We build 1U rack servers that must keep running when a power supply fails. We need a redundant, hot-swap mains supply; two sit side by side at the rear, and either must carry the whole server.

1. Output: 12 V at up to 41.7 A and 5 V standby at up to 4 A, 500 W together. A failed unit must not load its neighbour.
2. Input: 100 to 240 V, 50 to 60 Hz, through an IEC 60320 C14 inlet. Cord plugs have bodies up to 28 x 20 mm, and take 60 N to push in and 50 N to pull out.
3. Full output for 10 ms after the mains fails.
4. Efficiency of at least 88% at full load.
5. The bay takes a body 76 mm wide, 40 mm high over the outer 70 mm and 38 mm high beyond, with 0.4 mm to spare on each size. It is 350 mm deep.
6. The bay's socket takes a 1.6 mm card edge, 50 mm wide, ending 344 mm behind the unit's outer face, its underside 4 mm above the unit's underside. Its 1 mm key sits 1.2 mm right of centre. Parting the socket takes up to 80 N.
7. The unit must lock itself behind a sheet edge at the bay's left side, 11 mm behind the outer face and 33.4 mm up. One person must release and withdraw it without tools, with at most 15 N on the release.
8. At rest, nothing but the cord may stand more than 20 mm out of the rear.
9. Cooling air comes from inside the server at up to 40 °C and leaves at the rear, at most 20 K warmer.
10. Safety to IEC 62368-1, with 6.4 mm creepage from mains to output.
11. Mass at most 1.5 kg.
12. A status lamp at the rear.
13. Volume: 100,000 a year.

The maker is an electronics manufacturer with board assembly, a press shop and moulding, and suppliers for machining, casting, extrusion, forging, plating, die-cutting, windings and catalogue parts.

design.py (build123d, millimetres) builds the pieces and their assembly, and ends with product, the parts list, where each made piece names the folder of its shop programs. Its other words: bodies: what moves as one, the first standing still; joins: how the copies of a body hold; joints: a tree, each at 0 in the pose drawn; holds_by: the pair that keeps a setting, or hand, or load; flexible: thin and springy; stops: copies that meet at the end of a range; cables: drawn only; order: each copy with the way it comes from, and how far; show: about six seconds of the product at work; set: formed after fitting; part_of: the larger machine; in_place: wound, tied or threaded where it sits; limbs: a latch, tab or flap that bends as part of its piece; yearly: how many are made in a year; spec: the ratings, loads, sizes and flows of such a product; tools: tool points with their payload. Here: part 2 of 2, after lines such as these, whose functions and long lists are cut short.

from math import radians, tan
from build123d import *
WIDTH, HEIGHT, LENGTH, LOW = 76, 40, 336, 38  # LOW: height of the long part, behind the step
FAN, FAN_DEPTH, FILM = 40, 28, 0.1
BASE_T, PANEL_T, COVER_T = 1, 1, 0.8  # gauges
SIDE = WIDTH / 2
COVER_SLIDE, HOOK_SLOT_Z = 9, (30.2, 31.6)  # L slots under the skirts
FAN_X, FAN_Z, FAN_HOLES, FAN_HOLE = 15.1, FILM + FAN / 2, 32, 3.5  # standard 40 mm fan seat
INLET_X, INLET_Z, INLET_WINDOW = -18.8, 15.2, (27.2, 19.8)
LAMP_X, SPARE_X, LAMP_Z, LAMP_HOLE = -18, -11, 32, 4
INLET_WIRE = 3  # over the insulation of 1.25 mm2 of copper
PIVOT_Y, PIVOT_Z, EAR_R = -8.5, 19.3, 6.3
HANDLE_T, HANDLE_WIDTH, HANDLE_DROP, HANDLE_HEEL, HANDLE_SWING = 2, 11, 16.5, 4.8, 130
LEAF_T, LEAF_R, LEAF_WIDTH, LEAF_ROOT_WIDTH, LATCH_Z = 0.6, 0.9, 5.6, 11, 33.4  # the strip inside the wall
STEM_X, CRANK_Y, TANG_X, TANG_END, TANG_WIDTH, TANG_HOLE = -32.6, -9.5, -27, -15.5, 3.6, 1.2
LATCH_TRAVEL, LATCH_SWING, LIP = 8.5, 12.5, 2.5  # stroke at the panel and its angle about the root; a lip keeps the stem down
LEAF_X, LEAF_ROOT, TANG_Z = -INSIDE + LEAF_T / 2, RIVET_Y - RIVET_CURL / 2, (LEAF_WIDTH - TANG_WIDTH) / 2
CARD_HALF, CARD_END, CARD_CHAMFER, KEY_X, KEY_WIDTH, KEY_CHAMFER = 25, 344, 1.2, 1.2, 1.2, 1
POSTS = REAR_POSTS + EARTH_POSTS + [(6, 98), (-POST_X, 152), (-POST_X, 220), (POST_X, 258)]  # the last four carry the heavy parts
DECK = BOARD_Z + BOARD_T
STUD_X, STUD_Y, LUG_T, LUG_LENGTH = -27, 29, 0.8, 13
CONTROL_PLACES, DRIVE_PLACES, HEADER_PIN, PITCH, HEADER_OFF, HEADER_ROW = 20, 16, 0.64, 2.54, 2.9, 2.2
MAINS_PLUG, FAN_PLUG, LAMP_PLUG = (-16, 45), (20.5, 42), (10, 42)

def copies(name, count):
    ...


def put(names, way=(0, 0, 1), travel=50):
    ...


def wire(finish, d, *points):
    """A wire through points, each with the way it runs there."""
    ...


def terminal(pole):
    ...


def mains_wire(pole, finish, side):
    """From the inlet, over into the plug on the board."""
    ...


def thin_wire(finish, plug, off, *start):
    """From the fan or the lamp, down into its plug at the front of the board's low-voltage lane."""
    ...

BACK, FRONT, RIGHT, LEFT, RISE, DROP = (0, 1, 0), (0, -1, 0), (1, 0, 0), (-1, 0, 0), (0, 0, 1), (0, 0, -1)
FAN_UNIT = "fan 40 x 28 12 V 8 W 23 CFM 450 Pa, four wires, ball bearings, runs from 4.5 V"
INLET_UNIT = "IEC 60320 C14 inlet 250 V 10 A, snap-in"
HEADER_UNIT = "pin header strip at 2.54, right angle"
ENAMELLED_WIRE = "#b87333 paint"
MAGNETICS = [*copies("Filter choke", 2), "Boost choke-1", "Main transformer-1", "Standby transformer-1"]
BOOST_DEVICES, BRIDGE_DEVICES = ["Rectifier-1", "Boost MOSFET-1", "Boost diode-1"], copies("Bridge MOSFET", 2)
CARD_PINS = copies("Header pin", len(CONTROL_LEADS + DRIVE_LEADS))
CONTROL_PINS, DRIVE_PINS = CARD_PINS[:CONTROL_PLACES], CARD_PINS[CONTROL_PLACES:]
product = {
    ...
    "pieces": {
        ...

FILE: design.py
        "Device screw": {"bought": "ISO7045 M3x8"},
        "Standoff": {"bought": "STANDOFF M3x4"},
        "Earth stud": {"bought": "STUD M3x8"},
        "Earth nut": {"bought": "ISO4032 M3"},
        "Toothed washer": {"bought": "DIN 6798 toothed washer 3.2", "material": "steel", "finish": "zinc steel"},
        "Earth lug": {"bought": "ring lug M3 for 1.25 mm2", "material": "copper", "finish": "tin"},
        "Wave washer": {"bought": "DIN137 M3"},

        "Leaf rivet": {"bought": "countersunk tubular rivet 3x2.5", "material": "steel", "finish": "zinc steel", "set": True},
        "Fan frame": {"bought": FAN_UNIT, "material": "PBT-GF30 V0", "finish": "black plastic", "grams": 35},
        "Fan rotor": {"bought": FAN_UNIT, "material": "PBT-GF30 V0", "finish": "black plastic", "grams": 15},
        "Fan hub label": {"bought": FAN_UNIT, "material": "PET", "finish": "#d8d8e0 plastic"},
        "Inlet": {"bought": INLET_UNIT, "material": "PA6 V0", "finish": "black plastic"},
        "Mains pin": {"bought": INLET_UNIT, "material": "brass", "finish": "nickel"},
        "Earth pin": {"bought": INLET_UNIT, "material": "brass", "finish": "nickel"},
        "Status lamp": {"bought": "panel LED green 5 V 10 mA with built-in resistor, snap-in, for a 4 mm hole", "material": "PC", "finish": "#8f9a8f plastic"},
        "Rectifier": {"bought": "bridge rectifier GBU 800 V 8 A, 10 W", "finish": "black plastic", "grams": 4},
        "Boost MOSFET": {"bought": "MOSFET TO-220FP 600 V 125 mOhm, 6 W", "finish": "black plastic", "grams": 2},
        "Boost diode": {"bought": "silicon carbide diode TO-220FP 600 V 4 A, 2 W", "finish": "black plastic", "grams": 2},
        "Bridge MOSFET": {"bought": "MOSFET TO-220FP 600 V 190 mOhm, 2 W", "finish": "black plastic", "grams": 2},

        "Filter choke": {"bought": "common-mode choke 2 x 4 mH 7 A, 1.5 W", "finish": ENAMELLED_WIRE, "grams": 28},
        "Boost choke": {"bought": "ring choke 617 uH 7 A, 4 W", "finish": ENAMELLED_WIRE, "grams": 55},
        "Bulk capacitor": {"bought": "electrolytic capacitor 470 uF 450 V 30 x 50, 105 C, with 1 mm wire leads at 10 pitch, bent down to lie flat", "finish": "#2a2320 plastic", "grams": 50},
        "Glue bed": {"bought": "silicone adhesive, flame-retardant", "material": "silicone", "finish": "white plastic"},
        "Main transformer": {"bought": "resonant transformer PQ32, 16:1:1, magnetising 100 uH, leakage 10 uH, reinforced insulation, 6 W", "finish": "#e0c040 plastic", "grams": 95},
        "Standby transformer": {"bought": "flyback transformer EE20, 5 V 4 A and 17 V bias, reinforced insulation, 1 W", "finish": "#e0c040 plastic", "grams": 16},
        "Long header": {"bought": HEADER_UNIT, "material": "PBT-GF30 V0", "finish": "black plastic"},
        "Header": {"bought": HEADER_UNIT, "material": "PBT-GF30 V0", "finish": "black plastic"},
        "Header pin": {"bought": HEADER_UNIT, "material": "brass", "finish": "tin"},
    },
    "bodies": {"case": ["Base-1"], "handle": ["Handle-1"], "rotor": ["Fan rotor-1"]},
    "joins": [
        *[[name, "Base-1", "press"] for name in [*copies("Standoff", len(POSTS)), "Earth stud-1"]],  # self-clinching: the sheet flows into a groove
        *[[name, "Base-1", "stake"] for name in copies("Pivot rivet", 2)],
        ["Leaf rivet-1", "Latch leaf-1", "stake"],
        ["Thumb tab-1", "Latch leaf-1", "overmould"],
        ["Inlet-1", "Front panel-1", "snap"],
        ["Status lamp-1", "Front panel-1", "snap"],
        *[[name, "Fan frame-1", "glue"] for name in copies("Fan film", 2)],
        *[[name, "Cover-1", "glue"] for name in ("Top liner-1", "Rating label-1", "Code label-1")],
        *[[name, "Main board-1", "solder"] for name in [*MAGNETICS, *BOOST_DEVICES, *BRIDGE_DEVICES, "Bulk capacitor-1", *CARD_PINS]],
        ["Bulk capacitor-1", "Glue bed-1", "glue"],
        *[[name, "Main board-1", "glue"] for name in ("Glue bed-1", "Boost choke-1")],
        *[[name, "Control card-1" if name in CONTROL_PINS else "Drive card-1", "solder"] for name in CARD_PINS],
    ],
    "joints": [
        {"name": "handle", "type": "hinge", "on": "case", "moves": "handle", "at": [0, PIVOT_Y, PIVOT_Z], "axis": LEFT, "range": [0, HANDLE_SWING],
         "holds_by": ["Wave washer-1", "Handle-1"]},
        {"name": "fan", "type": "hinge", "on": "case", "moves": "rotor", "at": [FAN_X, 0, FAN_Z], "axis": BACK},
    ],
    "limbs": [{"name": "latch", "of": "Latch leaf-1", "box": [[-SIDE - 4, TANG_END - 1, -LEAF_ROOT_WIDTH], [TANG_X + 2, LEAF_ROOT, LEAF_ROOT_WIDTH]],
               "at": [LEAF_X, LEAF_ROOT, 0], "axis": [0, 0, 1], "range": [0, LATCH_SWING], "with": ["Thumb tab-1"]}],
    "stops": [
        {"joint": "handle", "at": 0, "between": ["Handle-1", "Inlet-1"]},
        {"joint": "handle", "at": HANDLE_SWING, "between": ["Handle-1", "Thumb tab-1"]},
        {"joint": "latch", "at": LATCH_SWING, "between": ["latch", "Front panel-1"]},
    ],
    # The inlet's wires have 600 V insulation, 0.8 thick, and are soldered and sleeved to it on the bench; earth has the most slack.
    "cables": [
        mains_wire("live", "brown", 1),
        mains_wire("neutral", "blue", -1),
        wire("#9bc020", INLET_WIRE, (terminal("earth"), BACK), ((INLET_X, 30, 21), RISE), ((INLET_X, 19, 28), FRONT), ((-12, 13, 28), RIGHT), ((-7.5, 21, 26), BACK),
             ((-7.5, STUD_Y, 12), DROP), ((STUD_X + LUG_LENGTH, STUD_Y, 3.2), LEFT)),
        *[thin_wire(finish, FAN_PLUG, 2 * k - 3, ((FAN_X + 18.5, PANEL_T + FAN_DEPTH, 31 - 1.3 * k), BACK), ((28, 38, 27 - 1.3 * k), LEFT))
          for k, finish in enumerate(("black", "red", "yellow", "blue"))],
        *[thin_wire(finish, LAMP_PLUG, 2 * k - 1, ((LAMP_X + (k - 0.5) * PITCH, 10, LAMP_Z), BACK), ((-9.5 + 1.5 * k, 27, LAMP_Z), BACK), ((2, 37 - 1.5 * k, LAMP_Z), RIGHT))
          for k, finish in enumerate(("black", "green"))],
    ],
    "order": [
        put("Base-1"),
        put([*copies("Standoff", len(POSTS)), "Earth stud-1"], DROP, 10),
        {"group": "front", "steps": [put("Front panel-1"), {"put": ["Fan frame-1", "Fan rotor-1", "Fan hub label-1"], "path": [[-1, 0, 0], [0, 50, 0]]},
                                     put(copies("Fan screw", 4), FRONT), put(["Inlet-1", *copies("Mains pin", 2), "Earth pin-1"], FRONT), put("Status lamp-1", FRONT)]},
        put("@front", FRONT),
        put(copies("Case screw", 2), LEFT), put(copies("Case screw", 4)[2:], RIGHT), put("Case screw-7", DROP),
        put("Toothed washer-1"), put("Earth lug-1"), put("Earth nut-1"),
        {"group": "latch", "steps": [put("Latch leaf-1"), put("Thumb tab-1", FRONT)]},  # the tab is moulded over the leaf
        {"put": ["@latch"], "path": [[3.5, 0, 0], [0, 0, 20]]},
        put("Leaf rivet-1", LEFT),
        put("Handle-1", FRONT), put(copies("Wave washer", 2), FRONT), put("Pivot rivet-1", RIGHT, 10), put("Pivot rivet-2", LEFT, 10),
        {"put": ["Liner-1"], "path": [[0, 0, 3.2], [0, 320, 0]]},
        {"group": "boost stage", "steps": [put("Boost sink-1"), put(BOOST_DEVICES, LEFT), put(copies("Device screw", 3), LEFT)]},
        {"group": "half bridge", "steps": [put("Bridge sink-1"), put(BRIDGE_DEVICES, LEFT), put(copies("Device screw", 5)[3:], LEFT)]},
        {"group": "control", "steps": [put("Control card-1"), put(["Long header-1", *CONTROL_PINS], LEFT)]},
        {"group": "drive", "steps": [put("Drive card-1"), put(["Header-1", *DRIVE_PINS], LEFT)]},
        {"group": "board", "steps": [put("Main board-1"), put("@boost stage"), put("@half bridge"), put(copies("Sink screw", 4), DROP),
                                     put([*MAGNETICS, "Bulk capacitor-1"]), put("@control"), put("@drive"), {"put": ["Glue bed-1"], "in_place": "poured"}]},
        {"put": ["@board"], "path": [[0, 0, 3], [0, 22, 0], [0, 0, 45]]},
        put(copies("Board screw", len(POSTS))),
        put("Fan film-1", DROP), put("Fan film-2"),
        {"group": "lid", "steps": [put("Cover-1"), put("Top liner-1", DROP)]},
        {"put": ["@lid"], "path": [[0, COVER_SLIDE, 0], [0, 0, 30]]},
        put(copies("Case screw", 6)[4:]),
        put(["Rating label-1", "Code label-1"]),
    ],
    "show": [
        {"light": True, "move": {"fan": 1440}, "seconds": 2, "steady": True},
        {"light": False, "move": {"handle": 90}, "seconds": 1.2},
        {"move": {"latch": LATCH_SWING}, "seconds": 0.8},
        {"move": {"latch": 0}, "seconds": 0.5},
        {"move": {"handle": 0}, "seconds": 1},
        {"light": True, "move": {"fan": 2160}, "seconds": 1, "steady": True},
    ],
    "spec": {
        "size": [360, WIDTH, HEIGHT], "grams": 1200, "volts": 230, "watts": 500,  # any mains from 100 to 240 V; size without hook and thumb tab; the fan's film stands 0.2 proud
        "mates": [["Inlet-1", "C14"], ["Front panel-1", "fan 40 seat"]],
        "swap": {"pull": FRONT, "grip": "Handle-1", "release": "latch", "tools": False},
        "air": {"in": BACK, "watts": 50, "rise": 15},
        "live": {"Mains pin-1": 230, "Mains pin-2": 230, **dict.fromkeys(DRIVE_PINS, 400)},  # so is all copper before the barrier
        "loads": [{"on": "Handle-1", "newtons": 80, "way": FRONT},  # withdrawal from the bay
                  {"on": "Inlet-1", "newtons": 60, "way": BACK}, {"on": "Inlet-1", "newtons": 50, "way": FRONT},  # the cord's plug, in and out
                  {"on": "Main board-1", "newtons": 80, "way": FRONT, "at": [0, CARD_END, DECK]}],  # the socket on the card edge
    },
}
